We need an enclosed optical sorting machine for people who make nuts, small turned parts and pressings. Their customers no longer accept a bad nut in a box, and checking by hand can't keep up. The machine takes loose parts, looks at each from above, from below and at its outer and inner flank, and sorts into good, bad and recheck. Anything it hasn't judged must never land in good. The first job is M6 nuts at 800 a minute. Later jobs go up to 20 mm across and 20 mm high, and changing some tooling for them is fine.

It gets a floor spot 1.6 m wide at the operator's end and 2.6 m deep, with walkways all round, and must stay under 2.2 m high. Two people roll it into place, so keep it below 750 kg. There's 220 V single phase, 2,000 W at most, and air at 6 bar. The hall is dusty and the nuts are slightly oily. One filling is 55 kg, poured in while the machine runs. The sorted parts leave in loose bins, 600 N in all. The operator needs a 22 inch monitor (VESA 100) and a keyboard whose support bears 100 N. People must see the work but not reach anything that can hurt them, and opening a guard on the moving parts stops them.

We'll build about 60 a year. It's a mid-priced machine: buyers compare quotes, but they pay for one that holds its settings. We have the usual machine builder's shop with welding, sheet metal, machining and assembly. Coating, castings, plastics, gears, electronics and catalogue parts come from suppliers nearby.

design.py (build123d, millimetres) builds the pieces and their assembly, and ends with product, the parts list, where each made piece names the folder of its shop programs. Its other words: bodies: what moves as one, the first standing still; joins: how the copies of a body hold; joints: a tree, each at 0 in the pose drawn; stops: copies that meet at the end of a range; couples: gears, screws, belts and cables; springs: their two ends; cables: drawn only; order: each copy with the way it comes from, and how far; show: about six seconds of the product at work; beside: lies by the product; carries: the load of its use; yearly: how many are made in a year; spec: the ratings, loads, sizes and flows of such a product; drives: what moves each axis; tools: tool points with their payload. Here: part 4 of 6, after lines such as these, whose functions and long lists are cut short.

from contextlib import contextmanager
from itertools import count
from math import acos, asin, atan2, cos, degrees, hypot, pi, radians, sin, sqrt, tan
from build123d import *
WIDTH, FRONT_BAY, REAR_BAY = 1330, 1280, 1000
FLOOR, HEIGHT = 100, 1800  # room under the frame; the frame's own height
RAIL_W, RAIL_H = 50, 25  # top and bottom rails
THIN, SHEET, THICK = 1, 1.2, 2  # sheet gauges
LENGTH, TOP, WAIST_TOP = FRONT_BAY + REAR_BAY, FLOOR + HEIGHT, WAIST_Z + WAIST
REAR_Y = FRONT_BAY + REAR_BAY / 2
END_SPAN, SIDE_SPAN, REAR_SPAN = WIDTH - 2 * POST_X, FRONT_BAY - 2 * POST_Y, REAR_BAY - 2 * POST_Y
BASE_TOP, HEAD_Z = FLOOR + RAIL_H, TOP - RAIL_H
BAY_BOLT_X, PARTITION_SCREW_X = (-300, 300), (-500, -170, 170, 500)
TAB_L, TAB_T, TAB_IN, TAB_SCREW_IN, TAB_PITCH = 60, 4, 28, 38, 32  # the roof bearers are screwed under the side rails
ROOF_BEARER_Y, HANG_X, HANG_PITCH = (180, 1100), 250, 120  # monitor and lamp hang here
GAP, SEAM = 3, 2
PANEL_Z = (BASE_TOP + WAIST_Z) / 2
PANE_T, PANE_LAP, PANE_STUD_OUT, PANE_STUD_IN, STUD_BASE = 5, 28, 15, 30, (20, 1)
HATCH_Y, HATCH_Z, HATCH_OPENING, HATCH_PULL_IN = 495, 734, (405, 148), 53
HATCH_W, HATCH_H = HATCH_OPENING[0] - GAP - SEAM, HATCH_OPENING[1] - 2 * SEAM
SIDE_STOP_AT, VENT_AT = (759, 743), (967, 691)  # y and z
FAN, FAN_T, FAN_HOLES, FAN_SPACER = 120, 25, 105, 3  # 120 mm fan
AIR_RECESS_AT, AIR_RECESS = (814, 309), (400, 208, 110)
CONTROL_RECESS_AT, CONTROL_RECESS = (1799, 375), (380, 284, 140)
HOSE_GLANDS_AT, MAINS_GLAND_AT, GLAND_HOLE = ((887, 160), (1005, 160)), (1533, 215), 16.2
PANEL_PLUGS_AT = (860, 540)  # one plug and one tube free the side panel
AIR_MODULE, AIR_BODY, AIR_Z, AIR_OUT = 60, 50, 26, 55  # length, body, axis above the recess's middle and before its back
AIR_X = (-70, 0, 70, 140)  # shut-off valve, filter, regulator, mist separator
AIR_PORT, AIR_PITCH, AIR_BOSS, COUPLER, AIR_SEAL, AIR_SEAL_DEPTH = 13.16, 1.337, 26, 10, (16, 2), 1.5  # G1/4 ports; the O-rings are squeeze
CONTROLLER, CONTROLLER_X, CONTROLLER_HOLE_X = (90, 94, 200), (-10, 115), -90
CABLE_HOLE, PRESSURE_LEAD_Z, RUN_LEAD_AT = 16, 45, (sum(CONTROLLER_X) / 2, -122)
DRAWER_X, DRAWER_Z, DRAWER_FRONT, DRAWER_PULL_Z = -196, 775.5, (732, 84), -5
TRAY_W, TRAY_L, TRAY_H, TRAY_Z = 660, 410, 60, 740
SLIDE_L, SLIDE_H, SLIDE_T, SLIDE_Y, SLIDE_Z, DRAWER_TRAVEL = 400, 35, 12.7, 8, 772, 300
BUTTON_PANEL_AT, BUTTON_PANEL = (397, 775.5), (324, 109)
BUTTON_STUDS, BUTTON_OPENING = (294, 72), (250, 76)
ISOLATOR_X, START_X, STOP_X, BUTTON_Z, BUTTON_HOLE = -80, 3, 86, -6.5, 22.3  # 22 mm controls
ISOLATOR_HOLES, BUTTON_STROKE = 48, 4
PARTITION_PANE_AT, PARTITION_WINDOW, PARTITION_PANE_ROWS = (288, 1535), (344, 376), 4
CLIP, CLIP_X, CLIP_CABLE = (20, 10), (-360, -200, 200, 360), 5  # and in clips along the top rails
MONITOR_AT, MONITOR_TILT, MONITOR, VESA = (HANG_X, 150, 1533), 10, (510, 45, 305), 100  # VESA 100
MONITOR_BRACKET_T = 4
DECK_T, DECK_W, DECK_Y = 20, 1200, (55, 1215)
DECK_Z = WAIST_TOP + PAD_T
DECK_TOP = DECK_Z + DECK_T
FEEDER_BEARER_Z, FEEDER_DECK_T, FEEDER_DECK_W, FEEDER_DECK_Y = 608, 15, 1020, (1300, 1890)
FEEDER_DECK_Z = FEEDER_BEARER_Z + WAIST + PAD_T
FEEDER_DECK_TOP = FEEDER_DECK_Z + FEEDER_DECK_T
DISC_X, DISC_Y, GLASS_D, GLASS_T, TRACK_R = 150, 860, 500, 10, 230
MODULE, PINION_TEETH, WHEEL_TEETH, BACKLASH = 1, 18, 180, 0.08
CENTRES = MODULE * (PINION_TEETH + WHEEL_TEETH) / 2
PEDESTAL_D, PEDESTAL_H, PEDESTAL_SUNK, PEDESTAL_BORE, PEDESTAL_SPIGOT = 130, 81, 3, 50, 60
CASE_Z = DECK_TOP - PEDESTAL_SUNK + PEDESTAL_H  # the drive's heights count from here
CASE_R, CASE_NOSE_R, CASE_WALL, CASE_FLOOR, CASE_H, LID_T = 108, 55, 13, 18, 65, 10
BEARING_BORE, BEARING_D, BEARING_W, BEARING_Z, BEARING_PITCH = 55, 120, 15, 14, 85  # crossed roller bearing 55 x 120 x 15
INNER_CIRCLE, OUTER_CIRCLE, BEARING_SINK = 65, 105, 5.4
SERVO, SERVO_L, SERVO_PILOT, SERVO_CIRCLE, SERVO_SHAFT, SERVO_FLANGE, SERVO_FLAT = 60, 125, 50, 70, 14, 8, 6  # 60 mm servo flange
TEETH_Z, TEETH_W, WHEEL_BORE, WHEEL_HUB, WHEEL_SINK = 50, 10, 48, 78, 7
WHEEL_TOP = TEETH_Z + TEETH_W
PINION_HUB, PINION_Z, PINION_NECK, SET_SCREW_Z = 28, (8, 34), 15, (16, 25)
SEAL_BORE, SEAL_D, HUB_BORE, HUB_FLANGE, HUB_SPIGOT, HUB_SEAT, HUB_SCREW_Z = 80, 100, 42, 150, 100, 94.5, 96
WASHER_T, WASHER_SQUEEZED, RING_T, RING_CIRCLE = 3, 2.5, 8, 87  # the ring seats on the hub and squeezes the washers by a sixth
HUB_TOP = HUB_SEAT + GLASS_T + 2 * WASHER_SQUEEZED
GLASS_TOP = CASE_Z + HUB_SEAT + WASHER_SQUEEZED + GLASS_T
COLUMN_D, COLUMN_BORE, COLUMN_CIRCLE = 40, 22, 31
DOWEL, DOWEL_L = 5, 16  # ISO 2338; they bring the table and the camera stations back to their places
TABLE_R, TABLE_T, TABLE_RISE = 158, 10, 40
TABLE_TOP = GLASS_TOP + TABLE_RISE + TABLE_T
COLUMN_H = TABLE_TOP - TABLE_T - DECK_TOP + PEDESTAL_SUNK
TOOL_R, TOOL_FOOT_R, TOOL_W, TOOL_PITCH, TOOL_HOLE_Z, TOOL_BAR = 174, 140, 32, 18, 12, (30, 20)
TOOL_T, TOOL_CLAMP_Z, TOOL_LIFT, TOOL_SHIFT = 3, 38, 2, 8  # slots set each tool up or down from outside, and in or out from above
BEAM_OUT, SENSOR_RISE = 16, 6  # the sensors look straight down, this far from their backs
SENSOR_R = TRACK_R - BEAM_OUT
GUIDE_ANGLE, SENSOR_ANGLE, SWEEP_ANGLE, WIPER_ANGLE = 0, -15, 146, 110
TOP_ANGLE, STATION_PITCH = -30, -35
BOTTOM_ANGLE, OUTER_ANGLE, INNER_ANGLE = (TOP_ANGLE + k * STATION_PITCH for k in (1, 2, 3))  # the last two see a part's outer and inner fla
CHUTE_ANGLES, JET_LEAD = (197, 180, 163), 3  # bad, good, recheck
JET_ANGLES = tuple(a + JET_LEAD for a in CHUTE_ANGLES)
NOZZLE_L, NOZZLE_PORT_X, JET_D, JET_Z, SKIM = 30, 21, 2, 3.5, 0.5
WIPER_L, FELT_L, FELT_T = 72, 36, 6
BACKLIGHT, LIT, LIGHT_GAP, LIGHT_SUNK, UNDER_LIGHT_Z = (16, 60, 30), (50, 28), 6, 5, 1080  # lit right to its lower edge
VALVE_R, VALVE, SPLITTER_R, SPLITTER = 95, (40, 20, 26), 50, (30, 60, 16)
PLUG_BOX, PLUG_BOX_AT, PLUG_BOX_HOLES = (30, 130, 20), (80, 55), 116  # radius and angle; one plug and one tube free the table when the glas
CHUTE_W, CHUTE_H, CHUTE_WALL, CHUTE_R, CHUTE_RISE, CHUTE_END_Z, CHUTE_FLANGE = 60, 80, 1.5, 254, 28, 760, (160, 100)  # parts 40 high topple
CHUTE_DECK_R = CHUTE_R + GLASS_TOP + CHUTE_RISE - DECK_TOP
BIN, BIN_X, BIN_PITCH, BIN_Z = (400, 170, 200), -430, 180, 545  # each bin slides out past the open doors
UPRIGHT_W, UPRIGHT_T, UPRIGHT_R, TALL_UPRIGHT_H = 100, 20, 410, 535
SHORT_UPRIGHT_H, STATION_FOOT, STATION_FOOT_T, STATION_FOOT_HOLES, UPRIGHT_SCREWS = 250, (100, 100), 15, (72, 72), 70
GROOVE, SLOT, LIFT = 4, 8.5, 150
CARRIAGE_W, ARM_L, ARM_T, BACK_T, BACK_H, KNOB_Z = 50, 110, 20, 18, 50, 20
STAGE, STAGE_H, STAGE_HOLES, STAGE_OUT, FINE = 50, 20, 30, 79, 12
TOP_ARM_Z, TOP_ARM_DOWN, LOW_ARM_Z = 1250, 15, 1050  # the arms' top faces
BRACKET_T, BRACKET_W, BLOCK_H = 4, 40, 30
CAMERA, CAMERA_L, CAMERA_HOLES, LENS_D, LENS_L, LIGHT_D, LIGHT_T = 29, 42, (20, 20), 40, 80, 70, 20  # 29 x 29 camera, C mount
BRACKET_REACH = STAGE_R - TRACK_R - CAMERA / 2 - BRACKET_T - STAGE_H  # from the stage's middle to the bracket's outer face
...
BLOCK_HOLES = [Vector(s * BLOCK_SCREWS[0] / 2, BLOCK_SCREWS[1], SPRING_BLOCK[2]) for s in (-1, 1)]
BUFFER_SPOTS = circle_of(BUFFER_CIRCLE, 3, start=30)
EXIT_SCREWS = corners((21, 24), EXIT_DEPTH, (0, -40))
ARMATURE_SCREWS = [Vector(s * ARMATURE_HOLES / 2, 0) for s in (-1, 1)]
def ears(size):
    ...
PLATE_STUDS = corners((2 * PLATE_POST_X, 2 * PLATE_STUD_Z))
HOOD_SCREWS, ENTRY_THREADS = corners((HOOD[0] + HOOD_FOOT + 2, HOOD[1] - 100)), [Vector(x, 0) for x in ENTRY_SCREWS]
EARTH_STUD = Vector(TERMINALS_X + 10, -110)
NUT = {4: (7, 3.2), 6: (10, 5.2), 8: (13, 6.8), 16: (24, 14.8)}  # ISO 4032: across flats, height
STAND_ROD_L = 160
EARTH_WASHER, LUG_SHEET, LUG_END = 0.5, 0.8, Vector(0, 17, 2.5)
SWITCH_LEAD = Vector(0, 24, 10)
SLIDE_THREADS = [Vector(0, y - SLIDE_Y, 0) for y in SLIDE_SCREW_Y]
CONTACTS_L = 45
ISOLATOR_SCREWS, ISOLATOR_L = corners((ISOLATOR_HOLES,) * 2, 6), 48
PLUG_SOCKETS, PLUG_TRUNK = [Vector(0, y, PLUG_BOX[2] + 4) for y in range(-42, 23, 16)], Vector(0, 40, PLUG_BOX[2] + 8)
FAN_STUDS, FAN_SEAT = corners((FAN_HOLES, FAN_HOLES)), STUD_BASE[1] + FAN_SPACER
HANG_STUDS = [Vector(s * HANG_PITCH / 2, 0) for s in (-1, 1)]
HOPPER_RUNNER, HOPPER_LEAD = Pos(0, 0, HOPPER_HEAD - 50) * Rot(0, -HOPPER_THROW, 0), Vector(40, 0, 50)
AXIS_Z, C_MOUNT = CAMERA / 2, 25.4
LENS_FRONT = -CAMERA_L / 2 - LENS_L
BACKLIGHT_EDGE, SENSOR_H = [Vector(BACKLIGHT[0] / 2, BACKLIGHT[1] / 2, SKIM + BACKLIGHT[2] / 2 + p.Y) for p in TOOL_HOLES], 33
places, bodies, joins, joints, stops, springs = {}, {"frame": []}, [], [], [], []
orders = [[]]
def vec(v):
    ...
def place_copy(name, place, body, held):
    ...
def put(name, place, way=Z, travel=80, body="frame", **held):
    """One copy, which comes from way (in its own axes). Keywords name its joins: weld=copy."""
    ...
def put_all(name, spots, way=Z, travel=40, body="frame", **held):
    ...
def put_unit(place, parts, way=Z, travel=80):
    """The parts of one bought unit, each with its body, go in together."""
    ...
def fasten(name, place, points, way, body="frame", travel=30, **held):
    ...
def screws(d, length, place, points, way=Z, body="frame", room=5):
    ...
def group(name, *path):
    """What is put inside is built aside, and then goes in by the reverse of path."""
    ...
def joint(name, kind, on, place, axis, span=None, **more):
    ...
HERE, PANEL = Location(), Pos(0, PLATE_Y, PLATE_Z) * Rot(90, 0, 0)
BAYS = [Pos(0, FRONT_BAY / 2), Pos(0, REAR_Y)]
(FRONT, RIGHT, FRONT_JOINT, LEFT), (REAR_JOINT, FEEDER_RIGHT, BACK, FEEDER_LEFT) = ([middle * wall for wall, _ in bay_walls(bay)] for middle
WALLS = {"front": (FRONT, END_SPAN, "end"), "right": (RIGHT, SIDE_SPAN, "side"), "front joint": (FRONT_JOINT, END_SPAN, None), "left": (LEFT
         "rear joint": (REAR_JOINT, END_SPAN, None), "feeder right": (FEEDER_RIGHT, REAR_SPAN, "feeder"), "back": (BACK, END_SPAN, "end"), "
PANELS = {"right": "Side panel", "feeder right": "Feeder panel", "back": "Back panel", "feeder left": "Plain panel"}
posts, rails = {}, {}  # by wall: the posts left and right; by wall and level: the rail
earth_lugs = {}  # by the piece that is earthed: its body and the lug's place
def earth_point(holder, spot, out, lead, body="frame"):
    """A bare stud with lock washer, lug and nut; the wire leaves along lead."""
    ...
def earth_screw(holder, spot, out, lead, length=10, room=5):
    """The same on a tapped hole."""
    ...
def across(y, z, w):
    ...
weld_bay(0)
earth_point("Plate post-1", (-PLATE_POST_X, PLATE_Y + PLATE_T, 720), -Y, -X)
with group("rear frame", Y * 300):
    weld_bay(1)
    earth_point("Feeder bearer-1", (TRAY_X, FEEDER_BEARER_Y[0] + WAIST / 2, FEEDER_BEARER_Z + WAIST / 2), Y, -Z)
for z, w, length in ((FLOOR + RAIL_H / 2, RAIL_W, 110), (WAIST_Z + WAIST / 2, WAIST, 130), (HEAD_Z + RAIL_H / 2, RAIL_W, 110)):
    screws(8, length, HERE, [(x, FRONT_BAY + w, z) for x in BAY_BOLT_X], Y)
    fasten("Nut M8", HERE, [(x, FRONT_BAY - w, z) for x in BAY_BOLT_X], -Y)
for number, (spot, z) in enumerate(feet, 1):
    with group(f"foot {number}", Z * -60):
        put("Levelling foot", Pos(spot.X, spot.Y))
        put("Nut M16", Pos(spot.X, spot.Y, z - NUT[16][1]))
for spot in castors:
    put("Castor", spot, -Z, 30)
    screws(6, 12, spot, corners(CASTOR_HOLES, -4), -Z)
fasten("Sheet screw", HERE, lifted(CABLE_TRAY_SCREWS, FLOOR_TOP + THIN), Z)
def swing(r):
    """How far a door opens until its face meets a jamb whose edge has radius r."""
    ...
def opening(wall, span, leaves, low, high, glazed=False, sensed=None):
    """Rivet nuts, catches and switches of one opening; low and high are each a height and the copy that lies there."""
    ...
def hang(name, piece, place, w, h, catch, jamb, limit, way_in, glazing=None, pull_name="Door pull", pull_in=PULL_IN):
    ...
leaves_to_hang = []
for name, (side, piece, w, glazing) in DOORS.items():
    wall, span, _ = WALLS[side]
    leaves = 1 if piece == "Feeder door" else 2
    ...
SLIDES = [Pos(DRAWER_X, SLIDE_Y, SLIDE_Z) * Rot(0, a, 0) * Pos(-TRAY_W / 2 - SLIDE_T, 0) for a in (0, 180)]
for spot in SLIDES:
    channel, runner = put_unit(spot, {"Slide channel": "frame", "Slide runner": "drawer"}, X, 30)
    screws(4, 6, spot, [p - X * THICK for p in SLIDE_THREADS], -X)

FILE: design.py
with group("drawer", Y * -(TRAY_L + 30)):
    drawer_tray = put("Drawer tray", Pos(DRAWER_X, TRAY_L / 2, TRAY_Z) * Plane((0, 0, 0), x_dir=-X, z_dir=Y).location, Y, body="drawer")
    drawer_front = put("Drawer front", Pos(DRAWER_X, -THICK, DRAWER_Z), -Y, body="drawer", weld=drawer_tray)
    fasten("Sheet grommet", HERE, [(DRAWER_X, TRAY_L, TRAY_Z + TRAY_H / 2)], Y, "drawer", 15, snap=drawer_tray)
    put("Drawer pull", Pos(DRAWER_X, -THICK, DRAWER_Z + DRAWER_PULL_Z), -Y, 30, "drawer", snap=drawer_front)
    KEYBOARD_PLACE = Pos(DRAWER_X + KEYBOARD_AT[0], KEYBOARD_AT[1], TRAY_Z + SHEET)
    put("Keyboard", KEYBOARD_PLACE, body="drawer", rests=drawer_tray)
for spot in SLIDES:
    screws(4, 6, spot, [p + X * (SLIDE_T + SHEET) for p in SLIDE_THREADS], X, "drawer")
joint("drawer", "slide", "frame", Pos(DRAWER_X, 0, SLIDE_Z), -Y, (0, DRAWER_TRAVEL), holds_by="hand")
stops.extend({"joint": "drawer", "at": end, "between": [runner, channel]} for end in (0, DRAWER_TRAVEL))


def control(name, place, fixed, moving, t):
    pair = put_unit(place, {fixed: "frame", moving: name}, Z, 30)
    put("Button contacts", place * Pos(0, 0, -t), -Z, 20)
    joint(name, "slide", "frame", place, -Z, (0, BUTTON_STROKE), holds_by=pair)  # the stops latch; the start button springs back by itself


BUTTONS = Pos(BUTTON_PANEL_AT[0], -THICK, BUTTON_PANEL_AT[1])
ISOLATOR, START, FRONT_STOP = (BUTTONS * Pos(x, 0, BUTTON_Z) * Rot(90, 0, 0) for x in (ISOLATOR_X, START_X, STOP_X))
with group("button panel", Y * -100):
    button_panel = put("Button panel", BUTTONS, -Y)
    fasten("Panel stud", BUTTONS, upright(corners(BUTTON_STUDS), THICK), Y, weld=button_panel)
    earth_point(button_panel, moved(BUTTONS, ((START_X + STOP_X) / 2, THICK, BUTTON_Z + 24))[0], Y, -Z)
    control("start", START, "Start bezel", "Start button", THICK)
    control("front stop", FRONT_STOP, "Stop body", "Stop head", THICK)
    put("Isolator body", ISOLATOR * Pos(0, 0, -THICK), -Z, 30)
    handle = put_unit(ISOLATOR, {"Isolator plate": "frame", "Isolator knob": "isolator"}, Z, 30)
    joint("isolator", "hinge", "frame", ISOLATOR, Z, (0, 90), holds_by=handle)
    screws(4, 16, ISOLATOR, ISOLATOR_SCREWS)
fasten("Flange nut", BUTTONS, upright(corners(BUTTON_STUDS), 2 * THICK), Y, travel=14)

# ---- decks, the bowl stand's rods, and computer
for name, z, t, pads, cable_holes, path in (("Deck", DECK_Z, DECK_T, DECK_PADS, GROMMETS, [Z * 1100]), ("Feeder deck", FEEDER_DECK_Z, FEEDER_DECK_T, FEEDER_PADS, [Vector(FEEDER_HOLE)], [Z * 20, Y * 1050])):
    with group(name.lower(), *path):
        deck = put(name, Pos(0, 0, z))
        fasten("Grommet", HERE, lifted(cable_holes, z + t), Z, press=deck)
    screws(10, t + 10, HERE, lifted(pads, z + t))
earth_screw("Deck-1", (*DECK_EARTH, DECK_Z), -Z, -Y, room=80)
earth_screw("Feeder deck-1", (*FEEDER_EARTH, FEEDER_DECK_Z), -Z, X)
PIN_PAIR = ("Dowel", "Diamond pin")
for seat, spots in ((COLUMN, COLUMN_DOWELS), *[(upright_place(angle), lifted(FOOT_DOWELS, DECK_TOP)) for angle in STATION_ANGLES]):
    for name, spot in zip(PIN_PAIR, spots):
        put(name, seat * Pos(spot - Z * (DOWEL_L / 2)), Z, 20, press="Deck-1")
BOWL_AXIS, STUDS = Pos(BOWL_X, BOWL_Y), corners((STAND_STUDS,) * 2)
fasten("Stand rod", BOWL_AXIS, lifted(STUDS, FEEDER_DECK_Z - 20 + STAND_ROD_L), Z, travel=50)
fasten("Nut M16", BOWL_AXIS, lifted(STUDS, FEEDER_DECK_Z), -Z)
for z in (FEEDER_DECK_TOP, STAND_Z - STAND_WASHER - NUT[16][1]):
    fasten("Nut M16", BOWL_AXIS, lifted(STUDS, z), Z, travel=STAND_ROD_L)
fasten("Stand washer", BOWL_AXIS, lifted(STUDS, STAND_Z - STAND_WASHER), Z, travel=70)
COMPUTER_PLACE = Pos(SHELF_X, COMPUTER_Y, SHELF_Z + THICK)
with group("computer", Z * -80, X * 400):
    put("Computer shelf", Pos(SHELF_X, SHELF_Y, SHELF_Z))
    put("Computer", COMPUTER_PLACE, X, 250)
    screws(4, 10, COMPUTER_PLACE, corners(COMPUTER_HOLES, -THICK), -Z)
screws(6, 16, HERE, corners(SHELF_SCREWS, DECK_Z - THICK, (SHELF_X, SHELF_Y)), -Z, room=70)

# ---- electrical plate
RAIL_DEVICES = {("Device rail", DIN_X, DIN_SCREWS): (("Terminals", TERMINALS_X), ("Breaker", BREAKER_X), *(("Contactor", x) for x in CONTACTOR_X), ("Safety relay", RELAY_X), ("PLC", PLC_X)),
                ("Short device rail", SHORT_DIN_X, SHORT_DIN_SCREWS): (*(("Branch breaker", x) for x in BRANCH_X), ("Signal terminals", SIGNALS_X), ("Fuse terminals", FUSES_X))}
with group("electrical plate", Y * -600):
    mounting_plate = put("Electrical plate", PANEL)
    for side, entry in ((-1, "Lower cable entry"), (1, "Upper cable entry")):
        put("Duct", PANEL * Pos(0, side * DUCT_Z))
        screws(4, 6, PANEL, [(x, side * DUCT_Z, 2) for x in DUCT_SCREWS])
        put(entry, PANEL * Pos(0, side * ENTRY_Y))
        screws(4, 10, PANEL * Pos(0, side * ENTRY_Y), lifted(ENTRY_THREADS, -PLATE_T), -Z)
    earth_screw(mounting_plate, moved(PANEL, EARTH_STUD)[0], -Y, Z, 6)
    for (rail_name, rail_x, screws_at), devices in RAIL_DEVICES.items():
        carrier = put(rail_name, PANEL * Pos(rail_x, 0))
        screws(4, 6, PANEL, [(rail_x + x, 0, 1) for x in screws_at])
        for name, x in devices:
            put(name, PANEL * Pos(x, 0), Z, 30, snap=carrier)
    for name, x, size in (("Light controller", LIGHTS_X, LIGHTS), ("Servo drive", DRIVE_X, SERVO_DRIVE)):
        put(name, PANEL * Pos(x, 0))
        screws(4, 6, PANEL * Pos(x, 0), lifted(ears(size), 2))
    put("Power supply", PANEL * Pos(SUPPLY_X, 0))
    screws(4, 8, PANEL, corners(SUPPLY_HOLES, -PLATE_T, (SUPPLY_X, 0)), -Z)
    fasten("Standoff", PANEL, corners(BOARD_HOLES, 0, (BOARD_X, 0)), Z)
    put("Jet board", PANEL * Pos(BOARD_X, 0, STANDOFF))
    screws(3, 6, PANEL, corners(BOARD_HOLES, STANDOFF + BOARD_T, (BOARD_X, 0)))
fasten("Frame nut", PANEL, PLATE_STUDS, Z, travel=20)
with group("switchgear cover", Y * -500):
    hood = put("Switchgear cover", Pos(0, PLATE_Y - HOOD[2], PLATE_Z), -Y)
    earth_point(hood, (TERMINALS_X, PLATE_Y - HOOD[2], PLATE_Z - HOOD[1] / 2 + 30), -Y, -Z)
screws(4, 6, PANEL, lifted(HOOD_SCREWS, THIN))

# ---- chutes and bins
for angle in CHUTE_ANGLES:
    with group(f"chute at {angle}", turned_by(station(angle), Vector(-1, 0, 1)) * (DECK_Z - CHUTE_END_Z - 3), Z * 200):
        chute = put("Chute", station(angle, GLASS_TOP + CHUTE_RISE) * Pos(CHUTE_R, 0) * Rot(0, 45, 0))
        put("Chute flange", station(angle, DECK_TOP) * Pos(CHUTE_DECK_R, 0), Vector(1, 0, -1).normalized(), 300, weld=chute)
    screws(6, 16, station(angle, DECK_TOP) * Pos(CHUTE_DECK_R, 0), lifted(CHUTE_SCREWS, THICK))
put_all("Bin", [Pos(BIN_X, DISC_Y + k * BIN_PITCH, BIN_Z) for k in (-1, 0, 1)], -X, 500, rests="Bin shelf-1")

# ---- camera stations
cameras = {}  # by body: the camera's place and the station's angle


def fine_stage(name, place, on):
    """A dovetail stage and its joint along x."""
    base, slide = put_unit(place, {"Stage base": on, "Stage slide": name})
    joint(name, "slide", on, place, X, (-FINE, FINE), holds_by=[slide, base])
    stops.extend({"joint": name, "at": end, "between": [slide, base]} for end in (-FINE, FINE))
    return place * Pos(0, 0, STAGE_H)


def fit_camera(body, seat, angle):
    """The level camera lies on a block behind its stage; the others lie ahead of theirs."""
    mount, level = seat * Pos(SIDE_CAMERA_OUT, 0, BRACKET_T), angle == OUTER_ANGLE
    cameras[body] = (mount * (Pos(0, 0, BLOCK_H) if level else Rot(0, 0, 180)), angle)
    with group(f"camera at {angle}", turned_by(seat, Z * 60)):
        put("Side bracket", seat, body=body)
        if level:
            put("Camera block", mount, body=body)
        put("Camera", cameras[body][0], body=body)
        screws(3, 10 + BLOCK_H * level, mount, lifted(CAMERA_SCREWS, -BRACKET_T), -Z, body)
    screws(4, 10, seat, lifted(STAGE_SCREWS, BRACKET_T), Z, body)
    lens = put("Lens", cameras[body][0] * at((-CAMERA_L / 2, 0, AXIS_Z), -X), Z, 20, body)
    put("Ring light", cameras[body][0] * at((LENS_FRONT + LIGHT_T / 2, 0, AXIS_Z), -X), Z, 20, body, clamp=lens)


def camera_station(name, angle):
    lift, fine, focus, base = f"{name} lift", f"{name} fine", f"{name} focus", upright_place(angle)
    rise = {BOTTOM_ANGLE: -BOTTOM_FOCUS_DROP, OUTER_ANGLE: 0}.get(angle, TOP_FOCUS_RISE)
    arm_z, down = (TOP_ARM_Z, TOP_ARM_DOWN) if rise > 0 else (LOW_ARM_Z, LIFT / 2)
    stage = base * Pos(-STAGE_OUT, 0, arm_z) * Rot(0, 0, 0 if rise else -90)
    with group(f"{name} station", Z * 300):
        put("Station foot", base * Pos(0, 0, DECK_TOP))
        post = put("Tall upright" if rise > 0 else "Short upright", base * Pos(0, 0, UPRIGHT_Z))
        screws(8, 20, base, lifted(UPRIGHT_FEET, DECK_TOP + 9), -Z)
        with group(f"{name} carriage", turned_by(base, X * -40)):
            carriage = put("Carriage", base * Pos(0, 0, arm_z), body=lift)
            joint(lift, "slide", "frame", base * Pos(0, 0, arm_z), Z, (-down, LIFT - down), holds_by=[carriage, post])
            seat = fine_stage(fine, stage, lift)
            screws(4, 25, stage, lifted(STAGE_SCREWS, -ARM_T), -Z, lift)
        knob_seat = base * at((UPRIGHT_T - GROOVE, 0, arm_z + KNOB_Z), X)
        put("Knob washer", knob_seat, Z, 20, lift)
        knob = put("Star knob", knob_seat * Pos(0, 0, M8_WASHER), Z, 40, lift)
        if rise:  # a second stage focuses a camera that looks up or down
            leg = seat * Plane((-BRACKET_REACH, 0, rise), x_dir=Z * -rise, z_dir=-X).location
            with group(f"{name} camera", Z * 60):
                put("Top bracket" if rise > 0 else "Bottom bracket", seat, body=fine)
                focus_seat = fine_stage(focus, leg, fine)
                screws(4, 10, leg, lifted(STAGE_SCREWS, -BRACKET_T), -Z, fine)
                fit_camera(focus, focus_seat, angle)
            screws(4, 10, seat, lifted(STAGE_SCREWS, BRACKET_T), Z, fine)
        else:
            fit_camera(fine, seat, angle)
    screws(8, 30, base, corners(STATION_FOOT_HOLES, UPRIGHT_Z, UPRIGHT_MIDDLE))
    stops.extend({"joint": lift, "at": end, "between": [knob, post]} for end in (-down, LIFT - down))


camera_station("bottom", BOTTOM_ANGLE)

# ---- disc drive; its screws and set screws go in with threadlocker
SERVO_PLACE = DRIVE * Pos(CENTRES, 0)
PINION = SERVO_PLACE * Rot(0, 0, 180 / PINION_TEETH)  # a gap faces the wheel's tooth
column = put("Column", COLUMN)
screws(4, 25, COLUMN, circle_of(COLUMN_CIRCLE, 4, PEDESTAL_SUNK - DECK_T, 45), -Z, room=80)
put("Pedestal", DRIVE, Z, 260)
with group("rotary table", Z * 260):
    put("Gear case", DRIVE)
    put_unit(DRIVE * Pos(0, 0, BEARING_Z), {"Bearing outer ring": "frame", "Bearing inner ring": "disc"})
    screws(5, 20, DRIVE, circle_of(OUTER_CIRCLE, 8, BEARING_TOP - BEARING_SINK))
    put("Gear wheel", DRIVE, body="disc")
    screws(5, 35, DRIVE, circle_of(INNER_CIRCLE, 8, WHEEL_TOP - WHEEL_SINK), Z, "disc")
    with group("servo", Z * -80):
        servo = [place_copy("Servo stator", SERVO_PLACE, "frame", {}), place_copy("Servo rotor", PINION, "servo", {})]
        orders[-1].append({"put": servo})
        put("Pinion", PINION, Z, 40, "servo")
        fasten("Set screw", PINION, [(PINION_HUB / 2, 0, z) for z in SET_SCREW_Z], X, "servo", 15)
    screws(5, 20, DRIVE, lifted(SERVO_BOLTS, -SERVO_FLANGE), -Z)
    with group("gear lid", Z * 40):
        lid = put("Gear lid", DRIVE * Pos(0, 0, CASE_H))
        put("Shaft seal", DRIVE * Pos(0, 0, CASE_H), Z, 20, press=lid)
    screws(5, 20, DRIVE, lifted(LID_SCREWS, CASE_H + LID_T))
    put("Disc hub", DRIVE, body="disc")
    screws(5, 45, DRIVE, lifted(HUB_SCREWS, HUB_SCREW_Z), Z, "disc")
screws(8, 110, DRIVE, lifted(PEDESTAL_BOLTS, DECK_Z - CASE_Z), -Z, room=80)
put("Glass washer", DRIVE * Pos(0, 0, HUB_SEAT), body="disc")
put("Glass disc", station(0, GLASS_TOP - GLASS_T), body="disc")
put("Glass washer", DRIVE * Pos(0, 0, HUB_TOP - WASHER_T), body="disc")
put("Clamp ring", DRIVE * Pos(0, 0, HUB_TOP), body="disc")
screws(5, 16, DRIVE, circle_of(RING_CIRCLE, 6, HUB_TOP + RING_T), Z, "disc")
joint("disc", "hinge", "frame", DRIVE * Pos(0, 0, BEARING_Z + BEARING_W / 2), -Z)
joint("servo", "hinge", "frame", SERVO_PLACE, -Z)

# ---- centre table and its tools
TABLE = station(0, TABLE_TOP)
for name, spot in zip(PIN_PAIR, lifted(COLUMN_DOWELS, COLUMN_H - DOWEL_L / 2)):
    put(name, COLUMN * Pos(spot), Z, 30, press=column)
put("Centre table", TABLE * Pos(0, 0, -TABLE_T))
screws(4, 20, TABLE, circle_of(COLUMN_CIRCLE, 4, start=45))
TOOLS = {GUIDE_ANGLE: "Entry guide", OUTER_ANGLE: "Backlight", INNER_ANGLE: "Mirror", **dict.fromkeys(JET_ANGLES, "Nozzle"), SWEEP_ANGLE: "Sweep", WIPER_ANGLE: "Wiper arm"}
BACKLIGHT_PARTS = {"Backlight": "frame", "Backlight diffuser": "frame"}


def tool_place(angle):
    return station(angle, GLASS_TOP) * Pos(TOOL_R, 0)


for angle, name in TOOLS.items():
    spot = tool_place(angle)
    with group(f"tool at {angle}", Z * 80):
        put("Tool hanger", spot)
        if name == "Backlight":
            put_unit(spot, BACKLIGHT_PARTS, X, 30)
        else:
            tool = put(name, spot * Pos(0, 0, SKIM * (name in ("Entry guide", "Sweep"))), X, 30)
        screws(4, 10, spot, [p - X * TOOL_T for p in TOOL_HOLES], -X)
        put("Tool bracket", spot, -X, 30)
        screws(4, 6, spot, TOOL_CLAMPS, X)
        if name == "Nozzle":
            put("Nozzle fitting", spot * Pos(NOZZLE_PORT_X, 0, SKIM + TOOL_BAR[1]), Z, 20)
        if name == "Wiper arm":
            put("Wiper felt", spot * Pos(WIPER_L - FELT_L / 2, 0), -Z, 20, glue=tool)
    screws(4, 12, station(angle, TABLE_TOP + TOOL_T), TOOL_FEET)
TRACK_SENSOR = station(SENSOR_ANGLE, TABLE_TOP + SENSOR_RISE) * Pos(SENSOR_R, 0)
with group("track sensor", Z * 80):
    put("Sensor bracket", TRACK_SENSOR * Pos(0, 0, -SENSOR_RISE))
    put("Part sensor", TRACK_SENSOR, X, 30)
    screws(4, 10, TRACK_SENSOR, [p - X * TOOL_T for p in TOOL_HOLES], -X)
screws(4, 12, station(SENSOR_ANGLE, TABLE_TOP + TOOL_T), TOOL_FEET)
VALVES = [station(angle, TABLE_TOP) * Pos(VALVE_R, 0) for angle in JET_ANGLES]
SPLITTER_PLACE = station(JET_ANGLES[1], TABLE_TOP) * Pos(SPLITTER_R, 0)
for spot in VALVES:
    put("Jet valve", spot)
    screws(3, 35, spot, lifted(VALVE_HOLES, VALVE[2]))
put("Air splitter", SPLITTER_PLACE)
screws(3, 25, SPLITTER_PLACE, lifted(SPLITTER_HOLES, SPLITTER[2]))
TABLE_PLUGS = station(PLUG_BOX_AT[1], TABLE_TOP) * Pos(PLUG_BOX_AT[0], 0)
put("Plug box", TABLE_PLUGS)
screws(4, 30, TABLE_PLUGS, lifted(PLUG_BOX_SCREWS, PLUG_BOX[2]))

# ---- one backlight shines up through the glass at the top camera, one inward at the mirror
UNDER_LIGHT = LIGHT_POSTS[0] * Plane((-BACKLIGHT[1] / 2, -SKIM - BACKLIGHT[2] / 2, UNDER_LIGHT_Z - DECK_TOP - BACKLIGHT[0] / 2), x_dir=Z, z_dir=Y).location
OUTER_LIGHT = LIGHT_POSTS[1] * Pos(0, 0, GLASS_TOP - LIGHT_SUNK - DECK_TOP) * Rot(0, 0, 180)
for number, (post, light, threads, way) in enumerate(zip(LIGHT_POSTS, (UNDER_LIGHT, OUTER_LIGHT), (BACKLIGHT_EDGE, TOOL_HOLES), (Y, -X)), 1):
    with group(f"light post {number}", *[turned_by(post, X * 65)] * (light is UNDER_LIGHT), Z * 200):
        put("Light post", post)
        put_unit(light, BACKLIGHT_PARTS, -way, 30)
        screws(4, 12, light, [p + way * SENSOR_POST_T for p in threads], way)
    screws(6, 16, post, lifted(POST_FEET, SENSOR_POST_T))
for name, angle in (("top", TOP_ANGLE), ("side 1", OUTER_ANGLE), ("side 2", INNER_ANGLE)):
    camera_station(name, angle)


# ---- linear feeder; every screw of both feeders goes in with threadlocker
def leaf_place(frame, hole):
    return frame * Plane(hole, x_dir=X, z_dir=THROW).location


def clamp_leaves(place, length, body):
    put("Leaf clamp", place, Z, 20, body)
    screws(6, length, place, leaf_holes((0, 0, CLAMP_T)), Z, body)


def leaf_spring(copy, place, body):
    ends = moved(place, (0, 0, LEAF_T / 2), (0, LEAF_PITCH, LEAF_T / 2))
    springs.append({"copy": copy, "from": ["frame", vec(ends[0])], "to": [body, vec(ends[1])]})


def jacks(place, points, top, seat):
    """Studs, each locked by one thin nut and with another at the seat's height; heights count from place."""
    fasten("Jack stud", place, lifted(points, top), Z)
    for z in (0, seat - THIN_NUT):
        fasten("Thin nut", place, lifted(points, z), Z, travel=JACK_L)


TOP_BAR_PLACE, COIL = Pos(FEED_X, LINEAR_Y + TOP_BAR_Y, TOP_BAR_Z), LINEAR * Pos(0, COIL_Y, LEAF_BAR[1])
KEEPER, LINEAR_FOOT = Pos(FEED_X, LINEAR_Y + KEEPER_Y, TOP_BAR_Z), Pos(FEED_X, LINEAR_Y, LINEAR_BASE_Z)
jacks(Pos(FEED_X, LINEAR_Y, DECK_TOP), LINEAR_STUDS, JACK_L - DECK_T, LINEAR_BASE_Z - M8_WASHER - DECK_TOP)
fasten("Jack washer", LINEAR_FOOT, lifted(LINEAR_STUDS, -M8_WASHER), Z)
with group("linear feeder", Z * 30, Y * 400):
    leaf_bar = put("Leaf bar", LINEAR)
    put_all("Small buffer", [LINEAR_FOOT * Pos(p) for p in lifted(LINEAR_FEET, LINEAR_BASE_T)], -Z, 20)
    with group("linear base", Z * -60):
        put("Linear base", LINEAR_FOOT)
        screws(6, 30, LINEAR, [(0, LIP_STOP_Y, -LIP_STOP_GAP - 30)], -Z)
        fasten("Nut M6", LINEAR_FOOT, [(0, LIP_STOP_Y, LINEAR_BASE_T)], Z)
    fasten("Buffer washer", LINEAR_FOOT, LINEAR_FEET, -Z)
    screws(6, 16, LINEAR_FOOT, lifted(LINEAR_FEET, -M6_WASHER), -Z)
    put("Linear magnet", COIL)
    screws(5, 12, COIL, lifted(COIL_HOLES, 5))
    earth_screw(leaf_bar, moved(LINEAR, LINEAR_EARTH)[0], Z, X)
    with group("feed rail", Z * 100):
        put("Top bar", TOP_BAR_PLACE, body="linear feeder")
        put("Feed rail", Pos(FEED_X, 0, TOP_BAR_TOP), body="linear feeder")
        screws(5, 35, TOP_BAR_PLACE, [Y * y for y in FEED_SCREWS], -Z, "linear feeder")
        put("Linear armature", KEEPER, -Z, body="linear feeder")
        screws(4, 16, KEEPER, lifted(KEEPER_HOLES, -5), -Z, "linear feeder")
    for side in (-1, 1):
        face = leaf_place(LINEAR, leaf_seat(side, LOW_HOLE_Z)) * Rot(0, 90 + 90 * side, 0)
        leaf_spring(put("Leaf", face, Z, 20), face, "linear feeder")
        clamp_leaves(face * Pos(0, 0, LEAF_T), 20, "frame")
        clamp_leaves(face * Pos(0, LEAF_PITCH, LEAF_T), 20, "linear feeder")
    outside = LEAF_BAR[0] / 2 + WEIGHT_T
    for side in (-1, 1):
        put("Counterweight", LINEAR * Pos(min(side * LEAF_BAR[0] / 2, side * outside), 0), X * side, 30)
        screws(6, 25, LINEAR, [p + X * (side * outside) for p in WEIGHT_SCREWS], X * side)
    put("Trim weight", LINEAR * Pos(0, *TRIM_AT))
    for side in (-1, 1):
        fasten("Trim washer", LINEAR, [(side * outside, *TRIM_AT)], X * side)
        screws(10, 30, LINEAR, [(side * (outside + 2), *TRIM_AT)], X * side)

fasten("Jack washer", LINEAR_FOOT, lifted(LINEAR_STUDS, LINEAR_BASE_T), Z, travel=16)
for spot in lifted(LINEAR_STUDS, LINEAR_BASE_T + M8_WASHER):
    fasten("Nut M8", LINEAR_FOOT, [spot], Z, travel=14)
joint("linear feeder", "slide", "frame", face * Pos(0, LEAF_PITCH / 2, LEAF_T / 2), -Z, (-LINEAR_STROKE, LINEAR_STROKE), flexes="Leaf-2")
RAIL_SENSOR = SENSOR_POST * Pos(0, 0, RAIL_SENSOR_Z - DECK_TOP - TOOL_HOLE_Z) * Rot(0, 0, 180)
with group("rail sensor", Z * 100):
    put("Sensor post", SENSOR_POST)
    put("Part sensor", RAIL_SENSOR, X, 30)
    screws(4, 10, RAIL_SENSOR, [p - X * SENSOR_POST_T for p in TOOL_HOLES], -X)
screws(6, 16, SENSOR_POST, lifted(POST_FEET, SENSOR_POST_T))

# ---- partition
PARTITION = Pos(0, FRONT_BAY)
with group("partition", Y * 300, Z * 1100):
    partition = put("Partition", PARTITION)
    fasten("Sheet grommet", PARTITION, LANE_HOLES, -Y, travel=15, snap=partition)
    for side in (-1, 1):
        spot = PARTITION * Pos(side * PARTITION_PANE_AT[0], -PANE_T, PARTITION_PANE_AT[1])
        put("Partition pane", spot, -Y, 30)
        screws(4, 12, spot, upright(pane_studs(PARTITION_WINDOW, rows=PARTITION_PANE_ROWS)), -Y)
        fasten("Flange nut", spot, upright(pane_studs(PARTITION_WINDOW, rows=PARTITION_PANE_ROWS), PANE_T + SHEET), Y, travel=12)
fasten("Sheet screw", PARTITION, [(x, RAIL_W / 2, WAIST_TOP + SHEET) for x in PARTITION_SCREW_X], Z)
fasten("Sheet screw", PARTITION, [(x, RAIL_W / 2, HEAD_Z - SHEET) for x in PARTITION_SCREW_X], -Z)

# ---- bowl feeder
BASE_FACE, CARRIER, BOWL = BOWL_AXIS * Pos(0, 0, BASE_Z + BASE_H), BOWL_AXIS * Pos(0, 0, DRIVE_TOP_Z), BOWL_AXIS * Pos(0, 0, BOWL_Z)
EXIT = BOWL * Pos(EXIT_R, -0.2, EXIT_RISE)
with group("bowl drive", Z * 200):
    put("Bowl base", BOWL_AXIS * Pos(0, 0, BASE_Z))
    put_all("Big buffer", [BOWL_AXIS * Pos(p) for p in lifted(BUFFER_SPOTS, STAND_Z + STAND_T)], -Z, 25)
    put("Stand plate", BOWL_AXIS * Pos(0, 0, STAND_Z), -Z)
    screws(8, 16, BOWL_AXIS, lifted(BUFFER_SPOTS, STAND_Z), -Z)
    jacks(BASE_FACE, corners(MAGNET_HOLES), JACK_L - 20, MAGNET_RISE)
    put("Bowl magnet", BASE_FACE * Pos(0, 0, MAGNET_RISE))
    fasten("Nut M8", BASE_FACE, corners(MAGNET_HOLES, MAGNET_RISE + 8), Z)
    packs = [BASE_FACE * Rot(0, 0, a) for a in PACKS]
    for pack in packs:
        put("Spring block", pack * LOW_BLOCK)
        screws(6, 35, pack * LOW_BLOCK, BLOCK_HOLES)
        face = leaf_place(pack, LOW_LEAF + X * SPRING_R)
        outer = face * Pos(0, 0, LEAF_T + LEAF_SHIM)
        leaf_spring(put("Leaf", face, Z, 20), face, "bowl")
        for y, body in ((0, "frame"), (LEAF_PITCH, "bowl")):
            put("Leaf shim", face * Pos(0, y, LEAF_T), Z, 20, body)
        leaf_spring(put("Leaf", outer, Z, 20), outer, "bowl")
        clamp_leaves(face * Pos(0, 0, PACK_T), 25, "frame")
    with group("bowl carrier", Z * 60):
        put("Bowl carrier", CARRIER, body="bowl")
        put("Bowl armature", CARRIER, -Z, body="bowl")
        screws(8, 20, CARRIER, lifted(ARMATURE_SCREWS, -8), -Z, "bowl")
        for pack in packs:
            put("Spring block", pack * HIGH_BLOCK, body="bowl")
            screws(6, 35, pack * HIGH_BLOCK, BLOCK_HOLES, Z, "bowl")
    for pack in packs:
        clamp_leaves(leaf_place(pack, LOW_LEAF + X * SPRING_R) * Pos(0, LEAF_PITCH) * Rot(0, 180, 0), 25, "bowl")
    cover = put("Drive cover", BOWL_AXIS * Pos(0, 0, BASE_Z + COVER_Z), Z, 200)
    fasten("Sheet grommet", BOWL_AXIS, [(0, -COVER_R - THIN, BASE_Z + COVER_CABLE_Z)], -Y, travel=15, snap=cover)
    for angle in COVER_SCREWS:
        fasten("Panel screw", BOWL_AXIS, [polar(COVER_R + THIN, angle, BASE_Z + COVER_SCREW_Z)], polar(1, angle))
    earth_screw(cover, moved(BOWL_AXIS, polar(COVER_R + THIN, COVER_EARTH, BASE_Z + COVER_SCREW_Z))[0], polar(1, COVER_EARTH), Z)  # it goes on into the base
for spot in lifted(STUDS, STAND_Z + STAND_T):
    fasten("Stand washer", BOWL_AXIS, [spot], Z, travel=150)
    fasten("Nut M16", BOWL_AXIS, [spot + Z * STAND_WASHER], Z, travel=150)
with group("bowl", Z * 2, Y * 60, Z * 200):  # TIG welded
    bottom = put("Bowl bottom", BOWL, body="bowl")
    boss = put("Bowl boss", BOWL, body="bowl", weld=bottom)
    put("Bowl cone", BOWL * Pos(0, 0, CONE_H - SHEET) * Rot(180, 0, 0), -Z, body="bowl", weld=[bottom, boss])
    wall = put("Bowl wall", BOWL, Z, 150, "bowl", weld=bottom)
    put("Bowl spiral", BOWL * Pos(0, 0, -SPIRAL_T) * Rot(0, 0, SPIRAL_LEAD), Z, 150, "bowl", weld=[wall, bottom])
    put("Bowl selector", BOWL * Pos(0, 0, EXIT_RISE), body="bowl", weld=wall)
    put("Bowl exit", EXIT, body="bowl", weld=wall)
    skimmer_z = EXIT_RISE - SPIRAL_PITCH * (SKIMMER_ANGLE - SELECTOR) / 360 + SKIMMER_CLEAR
    put("Bowl skimmer", BOWL * Rot(0, 0, SKIMMER_ANGLE) * Pos(BOWL_R - 0.02, 0, skimmer_z) * Rot(0, 0, -130) * Rot(90, 0, 0), Y, body="bowl", weld=wall)
put("Exit cover", EXIT * Pos(0, 0, EXIT_DEPTH), body="bowl")
screws(3, 6, EXIT, lifted(EXIT_SCREWS, EXIT_DEPTH + EXIT_COVER_T), Z, "bowl")
screws(12, 50, BOWL, [(0, 0, BOSS_H)], Z, "bowl")
screws(8, 35, BOWL, lifted(BOWL_SCREWS, CONE_H), Z, "bowl")
joint("bowl", "screw", "frame", CARRIER, -Z, (-BOWL_TWIST, BOWL_TWIST), pitch=round(-2 * pi * SPRING_R * tan(radians(LEAN)), 1), flexes="Leaf-3")

# ---- hopper
HOPPER = Pos(HOPPER_X, BOWL_Y, FEEDER_DECK_TOP)
hopper_parts = put_unit(HOPPER, {"Hopper": "frame", "Hopper tray": "hopper"})
screws(10, 25, HOPPER, corners((HOPPER_HOLES,) * 2, 10))
joint("hopper", "slide", "frame", HOPPER * HOPPER_RUNNER, X, (-HOPPER_STROKE, HOPPER_STROKE))
stops.extend({"joint": "hopper", "at": end, "between": hopper_parts[::-1]} for end in (-HOPPER_STROKE, HOPPER_STROKE))

# ---- lamp, monitor, doors, cable ways and roofs
LAMP = Pos(HANG_X, ROOF_BEARER_Y[1], HEAD_Z)
for number, y in enumerate(ROOF_BEARER_Y, 1):
    with group(f"roof bearer {number}", Z * -60):
        bearer = put("Roof bearer", across(y, HEAD_Z, RAIL_W))
        put_all("Bearer tab", [Pos(0, y, HEAD_Z - TAB_T) * Rot(0, 0, a) * Pos(0, -WIDTH / 2) for a in (90, -90)], -Z, weld=bearer)
        fasten("Frame stud", Pos(HANG_X, y, HEAD_Z), HANG_STUDS, -Z, weld=bearer)
for wall in (RIGHT, LEFT):
    fasten("Sheet screw", wall, tab_screws(HEAD_Z - TAB_T), -Z)
put("Lamp", LAMP, -Z)
fasten("Frame nut", LAMP, lifted(HANG_STUDS, -2), -Z, travel=20)
with group("monitor", Z * -30):
    put("Monitor bracket", Pos(*MONITOR_AT))
    put_unit(MONITOR_PLACE, {"Monitor": "frame", "Monitor screen": "frame"}, -Y)
    screws(4, 10, MONITOR_PLACE, [p + Y * MONITOR_BRACKET_T for p in VESA_HOLES], Y)
fasten("Frame nut", Pos(HANG_X, ROOF_BEARER_Y[0], HEAD_Z), lifted(HANG_STUDS, -MONITOR_BRACKET_T), -Z, travel=20)
for leaf in leaves_to_hang:
    hang(*leaf)
put("Riser duct", Plane((END_SPAN / 2, RISER_AT[1], sum(RISER_Z) / 2), x_dir=Z, z_dir=-X).location, Z, 30, glue=posts["front"][1])
clips = {}  # by wall, in the order of the door chain: their places
for side in ("right", "feeder right", "back", "feeder left", "left", "front"):
    wall, span, _ = WALLS[side]
    clips[side] = [wall * Plane((x, RAIL_W, HEAD_Z + RAIL_H / 2), x_dir=X, z_dir=Y).location for x in CLIP_X if abs(x) < span / 2 - 150]
    put_all("Cable clip", clips[side], Z, 20, glue=rails[side, "Top"])
SCREEN = FEEDER_LEFT * Pos(0, SCREEN_IN)
with group("loading screen", X * 30, Z * 1100):  # after the doors, whose hinge screws it hides
    loading_screen = put("Loading screen", SCREEN)
    loading_recess = put("Loading recess", SCREEN * Pos(REAR_Y - BOWL_Y, SHEET + LOADING_RECESS[2], LOADING_Z) * Rot(0, 0, 180), -Y, weld=loading_screen)
    put("Hopper grid", Pos(HOPPER_X, BOWL_Y, GRID_Z), -Z, weld=loading_recess)
fasten("Sheet screw", FEEDER_LEFT, screen_screws(WAIST_TOP + SHEET), Z)
fasten("Sheet screw", FEEDER_LEFT, screen_screws(HEAD_Z - SHEET), -Z)
for name, middle, bay in zip(("Front roof", "Rear roof"), BAYS, (FRONT_BAY, REAR_BAY)):
    put(name, middle * Pos(0, 0, TOP))
    fasten("Sheet screw", middle * Pos(0, 0, TOP), roof_holes(bay), Z)


# ---- lower panels
def on_panel(side, spot):
    """A place on a panel's face, with z outward."""
    return WALLS[side][0] * Pos(spot[0], 0, spot[1] + PANEL_Z) * Rot(90, 0, 0)


def behind(place):
    return place * Pos(0, 0, -SHEET) * Rot(0, 180, 0)


def fit_fan(place, holder, filtered=False):
    inside, seat = behind(place), FAN_SEAT if filtered else STUD_BASE[1]
    fasten("Fan stud", inside, FAN_STUDS, Z, weld=holder)
    if filtered:
        fasten("Fan spacer", inside, lifted(FAN_STUDS, STUD_BASE[1]), Z, travel=40)
        put("Fan filter", inside, Z, 40)
    put("Fan", inside * Pos(0, 0, seat), Z, 40)
    fasten("Flange nut", inside, lifted(FAN_STUDS, seat + FAN_T), Z, travel=12)


def fit_gland(place):
    gland = put("Gland", place, Z, 20)
    put("Gland nut", place * Pos(0, 0, -SHEET) * Rot(180, 0, 0), Z, 20)
    return gland


def fit_air_unit():
    """It is sold joined and tested; only its two fittings are screwed in."""
    modules = (["Air cock"], ["Air filter", "Filter bowl"], ["Air regulator"], ["Air filter", "Filter bowl"])
    parts = [(name, AIR_AXIS * Pos(x, 0)) for x, names in zip(AIR_X, modules) for name in names]
    for x in AIR_X[1:]:
        joint_place = AIR_AXIS * at((x - (AIR_MODULE + COUPLER) / 2, 0, 0), X)
        parts += [("Air coupler", joint_place), *[("Coupler seal", joint_place * Pos(0, 0, s * (COUPLER - AIR_SEAL_DEPTH) / 2)) for s in (-1, 1)]]
    with group("air unit", turned_by(AIR, Y * -130)):
        orders[-1].append({"put": [place_copy(name, place, "frame", {}) for name, place in parts]})
        put_all("Air fitting", AIR_PORTS, Z, 15)
    screws(4, 10, AIR, upright([p for x in AIR_X for p in module_screws(x)], SHEET), Y)


def recess_place(side, spot, size):
    """The middle of a recess's back, inside, with y inward."""
    return WALLS[side][0] * Pos(spot[0], size[2], spot[1] + PANEL_Z)


AIR = recess_place("right", on_side(AIR_RECESS_AT), AIR_RECESS)
AIR_AXIS = AIR * Pos(0, -AIR_OUT, AIR_Z)
AIR_PORTS = [AIR_AXIS * at((x + side * AIR_MODULE / 2, 0, 0), X * side) for x, side in ((AIR_X[0], -1), (AIR_X[-1], 1))]
PANEL_PLUGS = behind(on_panel("right", on_side(PANEL_PLUGS_AT))) * Rot(0, 0, 90) * Pos(0, 0, STUD_BASE[1])
CONTROLS = recess_place("feeder right", on_feeder_side(CONTROL_RECESS_AT), CONTROL_RECESS)
SIDE_STOP, SIDE_FAN, BACK_FAN = on_panel("right", on_side(SIDE_STOP_AT)), on_panel("right", on_side(VENT_AT)), on_panel("back", (0, 0))
HOSE_GLANDS, MAINS_GLAND = [on_panel("right", on_side(p)) for p in HOSE_GLANDS_AT], on_panel("feeder right", on_feeder_side(MAINS_GLAND_AT))
HOSE_PLUG = HOSE_GLANDS[1] * Pos(0, 0, 23)
HATCH = RIGHT * Pos(on_side((HATCH_Y, HATCH_Z))[0] + HATCH_MIDDLE, 0, HATCH_Z)
for side, piece in PANELS.items():
    wall, span, _ = WALLS[side]
    with group(piece.lower(), turned_by(wall, Y * -200)):
        sheet = put(piece, wall * Pos(0, 0, PANEL_Z), -Y)
        if side == "right":
            recess = put("Air recess", AIR * Pos(0, SHEET) * Rot(0, 0, 180), -Y, weld=sheet)
            reach = HATCH_H / 2 + GAP
            low, high = (put("Hatch rail", HATCH * Pos(0, 0, z), Y, weld=sheet) for z in (-reach - THICK, reach))
            fit_fan(SIDE_FAN, sheet)
            for spot, way in (*[(Vector(s * AIR_RECESS[0] / 2, -AIR_OUT, AIR_Z), X * s) for s in (-1, 1)], (Vector(AIR_X[2], SHEET, AIR_Z + PRESSURE_LEAD_Z), Y)):
                fasten("Sheet grommet", AIR, [spot], way, travel=15, snap=recess)
            hatch_catch, = opening(HATCH, HATCH_W + 2 * GAP, 1, (-reach, low), (reach, high))
            hang("hatch", "Hatch", HATCH, HATCH_W, HATCH_H, hatch_catch, sheet, swing(0), (25, 60), None, "Hatch pull", HATCH_PULL_IN)
            fit_air_unit()
            control("side stop", SIDE_STOP, "Stop body", "Stop head", SHEET)
            fasten("Fan stud", PANEL_PLUGS, lifted(PLUG_BOX_SCREWS, -STUD_BASE[1]), Z, weld=sheet)
            put("Plug box", PANEL_PLUGS, Z, 40)
            fasten("Flange nut", PANEL_PLUGS, lifted(PLUG_BOX_SCREWS, PLUG_BOX[2]), Z, travel=16)
            glands = [fit_gland(place) for place in HOSE_GLANDS]
            put("Hose plug", HOSE_PLUG, Z, 30, clamp=glands[1])
        if side == "feeder right":
            recess = put("Controller recess", CONTROLS * Pos(0, SHEET) * Rot(0, 0, 180), -Y, weld=sheet)
            earth_point(sheet, (WIDTH / 2 - SHEET, MAINS_GLAND_AT[0] - 50, MAINS_GLAND_AT[1] + 20), -X, -Z)
            put("Grommet", CONTROLS * Pos(CONTROLLER_HOLE_X, SHEET - CONTROL_RECESS[2] / 2, SHEET - CONTROL_RECESS[1] / 2), Z, 30, press=recess)
            fasten("Sheet grommet", CONTROLS, upright([RUN_LEAD_AT], SHEET), Y, travel=15, snap=recess)
            for x in CONTROLLER_X:
                put_unit(CONTROLS * Pos(x, 0), {"Feeder controller": "frame", "Controller display": "frame"}, -Y, 160)
                screws(4, 10, CONTROLS, upright(controller_screws(x), SHEET), Y)
            fit_gland(MAINS_GLAND)
        if side == "back":
            fit_fan(BACK_FAN, sheet, filtered=True)  # its mat is changed through the back doors
    fasten("Panel screw", wall * Pos(0, 0, PANEL_Z), panel_screws(span), -Y)

# ---- parts at work
PART_ANGLES, BLOWN = (-114, -97, -80, -10), 45
SHOW_TURN = PART_ANGLES[0] + 360 - JET_ANGLES[-1]
for k, angle in enumerate(PART_ANGLES, 1):
    put("Workpiece", station(angle, GLASS_TOP) * Pos(TRACK_R, 0), Z, 15, f"part {k}")
    joint(f"part {k}", "slide", "disc", station(angle, GLASS_TOP) * Pos(TRACK_R, 0), X, (0, BLOWN), loose=True)


# ================================================================ cables and air tubes
# 220 V AC, 16 A, in 1.5 mm2: plug, terminals, isolator, breaker with 30 mA trip. From the breaker: the first 6 A branch breaker, and two contactors
#   in series. From the contactors: the servo drive (2.8 A, 10 A peak; power and encoder leads to the servo), and the second 6 A branch breaker.
#   The servo has no brake. All of this gear lies under the screwed, earthed cover.
# 220 V AC, 6 A, in 0.75 mm2: first branch, the 24 V supply (1.2 A) and the computer with the monitor (1.5 A); second branch, the two feeder
#   controllers (1.4 and 0.2 A; one lead to each magnet).
# 24 V DC, 8.8 A, through fuse terminals, in 0.34 mm2: PLC (2 A), safety relay (4 A), light controller (3 A: four ring lights, three backlights, lamp),
#   and the fans (1 A), of which the back one blows in and the side one out.
# 24 V switched by the safety relay: both contactor coils, the jet board with its three valves (0.13 A each), and the hopper (1.3 A), which its own
#   level sensor starts and stops.
# Safety relay inputs, two channels each: front stop, side stop, the chain of nine door switches; the green button resets it.
# PLC inputs: part sensor, rail sensor, pressure switch, bin door switches, encoder count from the servo drive. Outputs: four camera triggers, strobes,
#   jets, and a 24 V run lead of its own to each feeder controller. A full rail stops the bowl; both feeders stop with the disc, while a bin door
#   is open, and when the count of parts in a bin says that it is full.
# The leads of the centre table and of the side panel end in a plug box each, whose trunk goes to the signal terminals.
# The cameras take their 12 V from the computer's network ports. Every lead has both poles, and every 220 V lead an earth.
# Earth wires of their own run from the terminals to the electrical plate and its cover, both frames, both decks, both feeders, the button panel,
#   the feeder panel and both lower front doors.
cables, to, lanes, tray_lanes = [], dict, count(), count(TRAY_X - 42, 7)
POWER, SIGNAL, TUBE, EARTH = "black rubber", "dark grey plastic", "blue plastic", "green plastic"
CROSS_Y, UNDER_DECK_Z, OVER_PLATE_Z, ALONG_FLOOR_Z = 510, 800, 652, 140


def run(d, steps, body="frame"):
    """Straight runs with round corners. A step is a point, or to(x=..) from the one before."""
    path = [Vector(steps[0])]
    for step in steps[1:]:
        path.append(Vector(*(step.get(k, c) for k, c in zip("xyz", path[-1]))) if isinstance(step, dict) else Vector(step))
    ways = [(b - a).normalized() for a, b in zip(path, path[1:])]
    rooms = [(b - a).length * (0.95 if a is path[0] or b is path[-1] else 0.48) for a, b in zip(path, path[1:])]
    marks = [(path[0], ways[0])]
    for corner, m, n, before, after in zip(path[1:], ways, ways[1:], rooms, rooms[1:]):
        cut = min(5 * d, before, after)
        marks += [(corner - m * cut, m), (corner + n * cut, n)]
    return [[body, vec(p), vec(way)] for p, way in [*marks, (path[-1], ways[-1])]]


def cable(d, finish, *steps, moving=None):
    """moving: a body and the steps on it, from which the cable hangs free to the first fixed step."""
    cables.append({"d": d, "finish": finish, "through": (run(d, moving[1], moving[0]) if moving else []) + run(d, steps)})


def stub(place, point, way, length):
    return moved(place, point, Vector(point) + way * length)


def sockets(x, size, deepest=50):
    """A device's terminals above and below, each in line with a slot of the duct."""
    slots = [s for s in range(10 - DUCT[0] // 2, DUCT[0] // 2, DUCT_PITCH) if abs(s - x) < size[0] / 2 - 4]
    return {side: iter(moved(PANEL, *[(s, side * size[1] / 2, z) for z in range(15, deepest, 10) for s in slots[::side]])) for side in (-1, 1)}


terminals, breaker, relay, plc = sockets(TERMINALS_X, TERMINALS, 40), sockets(BREAKER_X, BREAKER), sockets(RELAY_X, RELAY), sockets(PLC_X, PLC)
lights, servo_drive, supply = sockets(LIGHTS_X, LIGHTS), sockets(DRIVE_X, SERVO_DRIVE), sockets(SUPPLY_X, SUPPLY, 30)
contactors, branches = [sockets(x, CONTACTOR) for x in CONTACTOR_X], [sockets(x, BRANCH) for x in BRANCH_X]
signals, fuses = sockets(SIGNALS_X, SIGNALS), sockets(FUSES_X, FUSES)
jet_board = {side: iter(moved(PANEL, *[(BOARD_X + x, side * BOARD_TERMINAL_Y, STANDOFF + BOARD_T + 2) for x in xs])) for side, xs in ((1, VALVE_TERMINALS), (-1, INPUT_TERMINALS))}
computer_ports = {side: iter(moved(COMPUTER_PLACE, *[(-COMPUTER[0] / 2, y, z) for z in (85, 65, 105) for y in ys])) for side, ys in (("front", (-170, -155)), ("rear", (30, 45)))}


def link(d, first, second, side=-1):
    """From device to device through the lower or the upper duct."""
    a, b, z = next(first[side]), next(second[side]), PLATE_Z + side * (DUCT_Z + (18 if d > 6 else 6 * (next(lanes) % 4)))
    cable(d, POWER if d > 4 else SIGNAL, a, to(z=z), (b.X, b.Y, z), b)


def from_front(device, *by):
    p, z = next(device[1]), OVER_PLATE_Z + 7 * (next(lanes) % 4)
    return [to(z=z), *[(*q, z) for q in by], (p.X, p.Y, z), p]


def from_deck(device, *by):
    p, k = next(device[1]), next(lanes)
    z = UNDER_DECK_Z + 6 * (k % 8)
    return [to(z=z), *[(*q, z) for q in by], (p.X, CROSS_Y, z), to(z=OVER_PLATE_Z + 7 * (k % 4)), to(y=p.Y), p]


def from_floor(device):
    p = next(device[-1])
    return [to(y=p.Y), to(x=p.X), p]


def into_tray():
    return to(x=next(tray_lanes), z=ALONG_FLOOR_Z)


def by_tray(device):
    """From above the cable tray."""
    return [into_tray(), *from_floor(device)]


def to_computer(side):
    p = next(computer_ports[side])
    return [(p.X - 50, p.Y, UNDER_DECK_Z + 20), to(z=p.Z), p]


def bundle(hole, number, r=5.5):
    """Places side by side in a hole."""
    return [Vector(tuple(hole)[:2]) + p for p in circle_of(2 * r, number)]


def above(p, z):
    return Vector(p.X, p.Y, z)


# ---- mains and earth
PLUG = Pos(WIDTH / 2 - 500, MAINS_GLAND_AT[0])
put("Mains plug", PLUG, X, 400)
cable(9, POWER, *stub(PLUG, (25, 0, 18), X, 80), to(x=WIDTH / 2 - 290, z=FLOOR - 25), to(x=WIDTH / 2 + 25), to(x=WIDTH / 2 + 54, z=MAINS_GLAND_AT[1]), to(x=WIDTH / 2 - 10), to(x=TRAY_X), *by_tray(terminals))
for x, device in ((-12, terminals), (12, breaker)):
    cable(8, POWER, *stub(ISOLATOR, (x, 0, -THICK - ISOLATOR_L), -Z, 60 + x), *from_front(device))
earth = next(terminals[-1])
cable(3, EARTH, earth, to(z=earth.Z - 15), *stub(earth_lugs.pop(mounting_plate)[1], LUG_END, Y, 15)[::-1])
feeder_hole, linear_hole = bundle(FEEDER_HOLE, 3), bundle(LINEAR_HOLE, 2, 4)

for holder, (body, lug) in earth_lugs.items():
    lead = stub(lug, LUG_END, Y, 25)
    if body != "frame":  # a door's wire hangs free beside its hinge
        cable(3, EARTH, (lead[1].X, 130, 330), to(z=ALONG_FLOOR_Z + 18), to(x=0.8 * lead[1].X, y=250), *from_floor(terminals), moving=(body, [*lead, to(y=35, z=lead[1].Z - 50), to(z=lead[1].Z - 80)]))
    elif holder in ("Plate post-1", button_panel):
        cable(3, EARTH, *lead, to(y=lead[1].Y + (90 if holder == button_panel else -40)), *from_front(terminals))
    elif holder == hood:
        cable(3, EARTH, lead[0], to(z=ALONG_FLOOR_Z + 18), *from_floor(terminals))
    elif holder == "Deck-1":
        cable(3, EARTH, *lead, *from_deck(terminals))
    elif holder == leaf_bar:
        cable(3, EARTH, lead[0], to(x=linear_hole[0].X), to(y=linear_hole[0].Y), *from_deck(terminals, (320, 870), (90, 760)))
    elif holder == cover:
        cable(3, EARTH, *lead, to(x=feeder_hole[0].X, y=feeder_hole[0].Y), to(z=300), *by_tray(terminals))
    else:
        cable(3, EARTH, *lead, *[to(x=TRAY_X)] * (holder == "Feeder panel-1"), *by_tray(terminals))
for d, *pair in ((8, breaker, contactors[0]), (8, *contactors), (8, contactors[1], servo_drive), (8, breaker, branches[0]), (8, contactors[1], branches[1]), (7, branches[0], supply)):
    link(d, *pair)
for d, device in ((7, branches[0]), (5, plc)):
    p = next(computer_ports["front"])
    cable(d, POWER, p, to(x=p.X - 90), *from_front(device))

# ---- 24 V and signals on the plate
link(6, supply, fuses)
for pair in (*[(fuses, load) for load in (plc, relay, lights, signals)], (relay, contactors[0]), (relay, contactors[1]), (relay, jet_board), (relay, plc), (plc, jet_board), (plc, lights), (plc, servo_drive),
             (signals, plc), (signals, relay), (signals, lights)):
    link(4, *pair)
for _ in VALVES:
    link(4, signals, jet_board, 1)
start, = moved(BACK_FAN, (0, -FAN / 2, -FAN_T / 2))
cable(4, SIGNAL, start, to(z=200), to(x=TRAY_X - 30, y=start.Y - 200), to(y=CABLE_TRAY_Y[1] - 40), *by_tray(fuses))

# ---- side panel: stop, fan and pressure switch
side_leads = (stub(SIDE_STOP, (0, 0, -SHEET - CONTACTS_L), -Z, 35), [*stub(SIDE_FAN, (0, -FAN / 2, -FAN_T / 2), -Y, 30), to(x=WIDTH / 2 - 70)],
              [*stub(AIR, (AIR_X[2], 13 - AIR_OUT, AIR_Z + PRESSURE_LEAD_Z), Y, 75), to(z=PANEL_PLUGS_AT[1] - 60)])
for lead, p in zip(side_leads, moved(PANEL_PLUGS, *PLUG_SOCKETS[::2])):
    cable(4, SIGNAL, *lead, to(y=p.Y), to(z=p.Z), p)
cable(7, SIGNAL, *stub(PANEL_PLUGS, PLUG_TRUNK, Z, 100), to(z=250), *by_tray(signals))

# ---- front stop, start button and door switches
for place in (FRONT_STOP, START):
    cable(5, SIGNAL, *stub(place, (0, 0, -THICK - CONTACTS_L), -Z, 50), *from_front(relay))
PAST_CAMERA = (420, 540)  # keeps clear of the bottom camera
riser = bundle(RISER_AT, 5)


def switch_lead(place, side):
    """Side 1 faces the wall's left end."""
    return stub(place, SWITCH_LEAD + X * (6 * side), Y, 35)
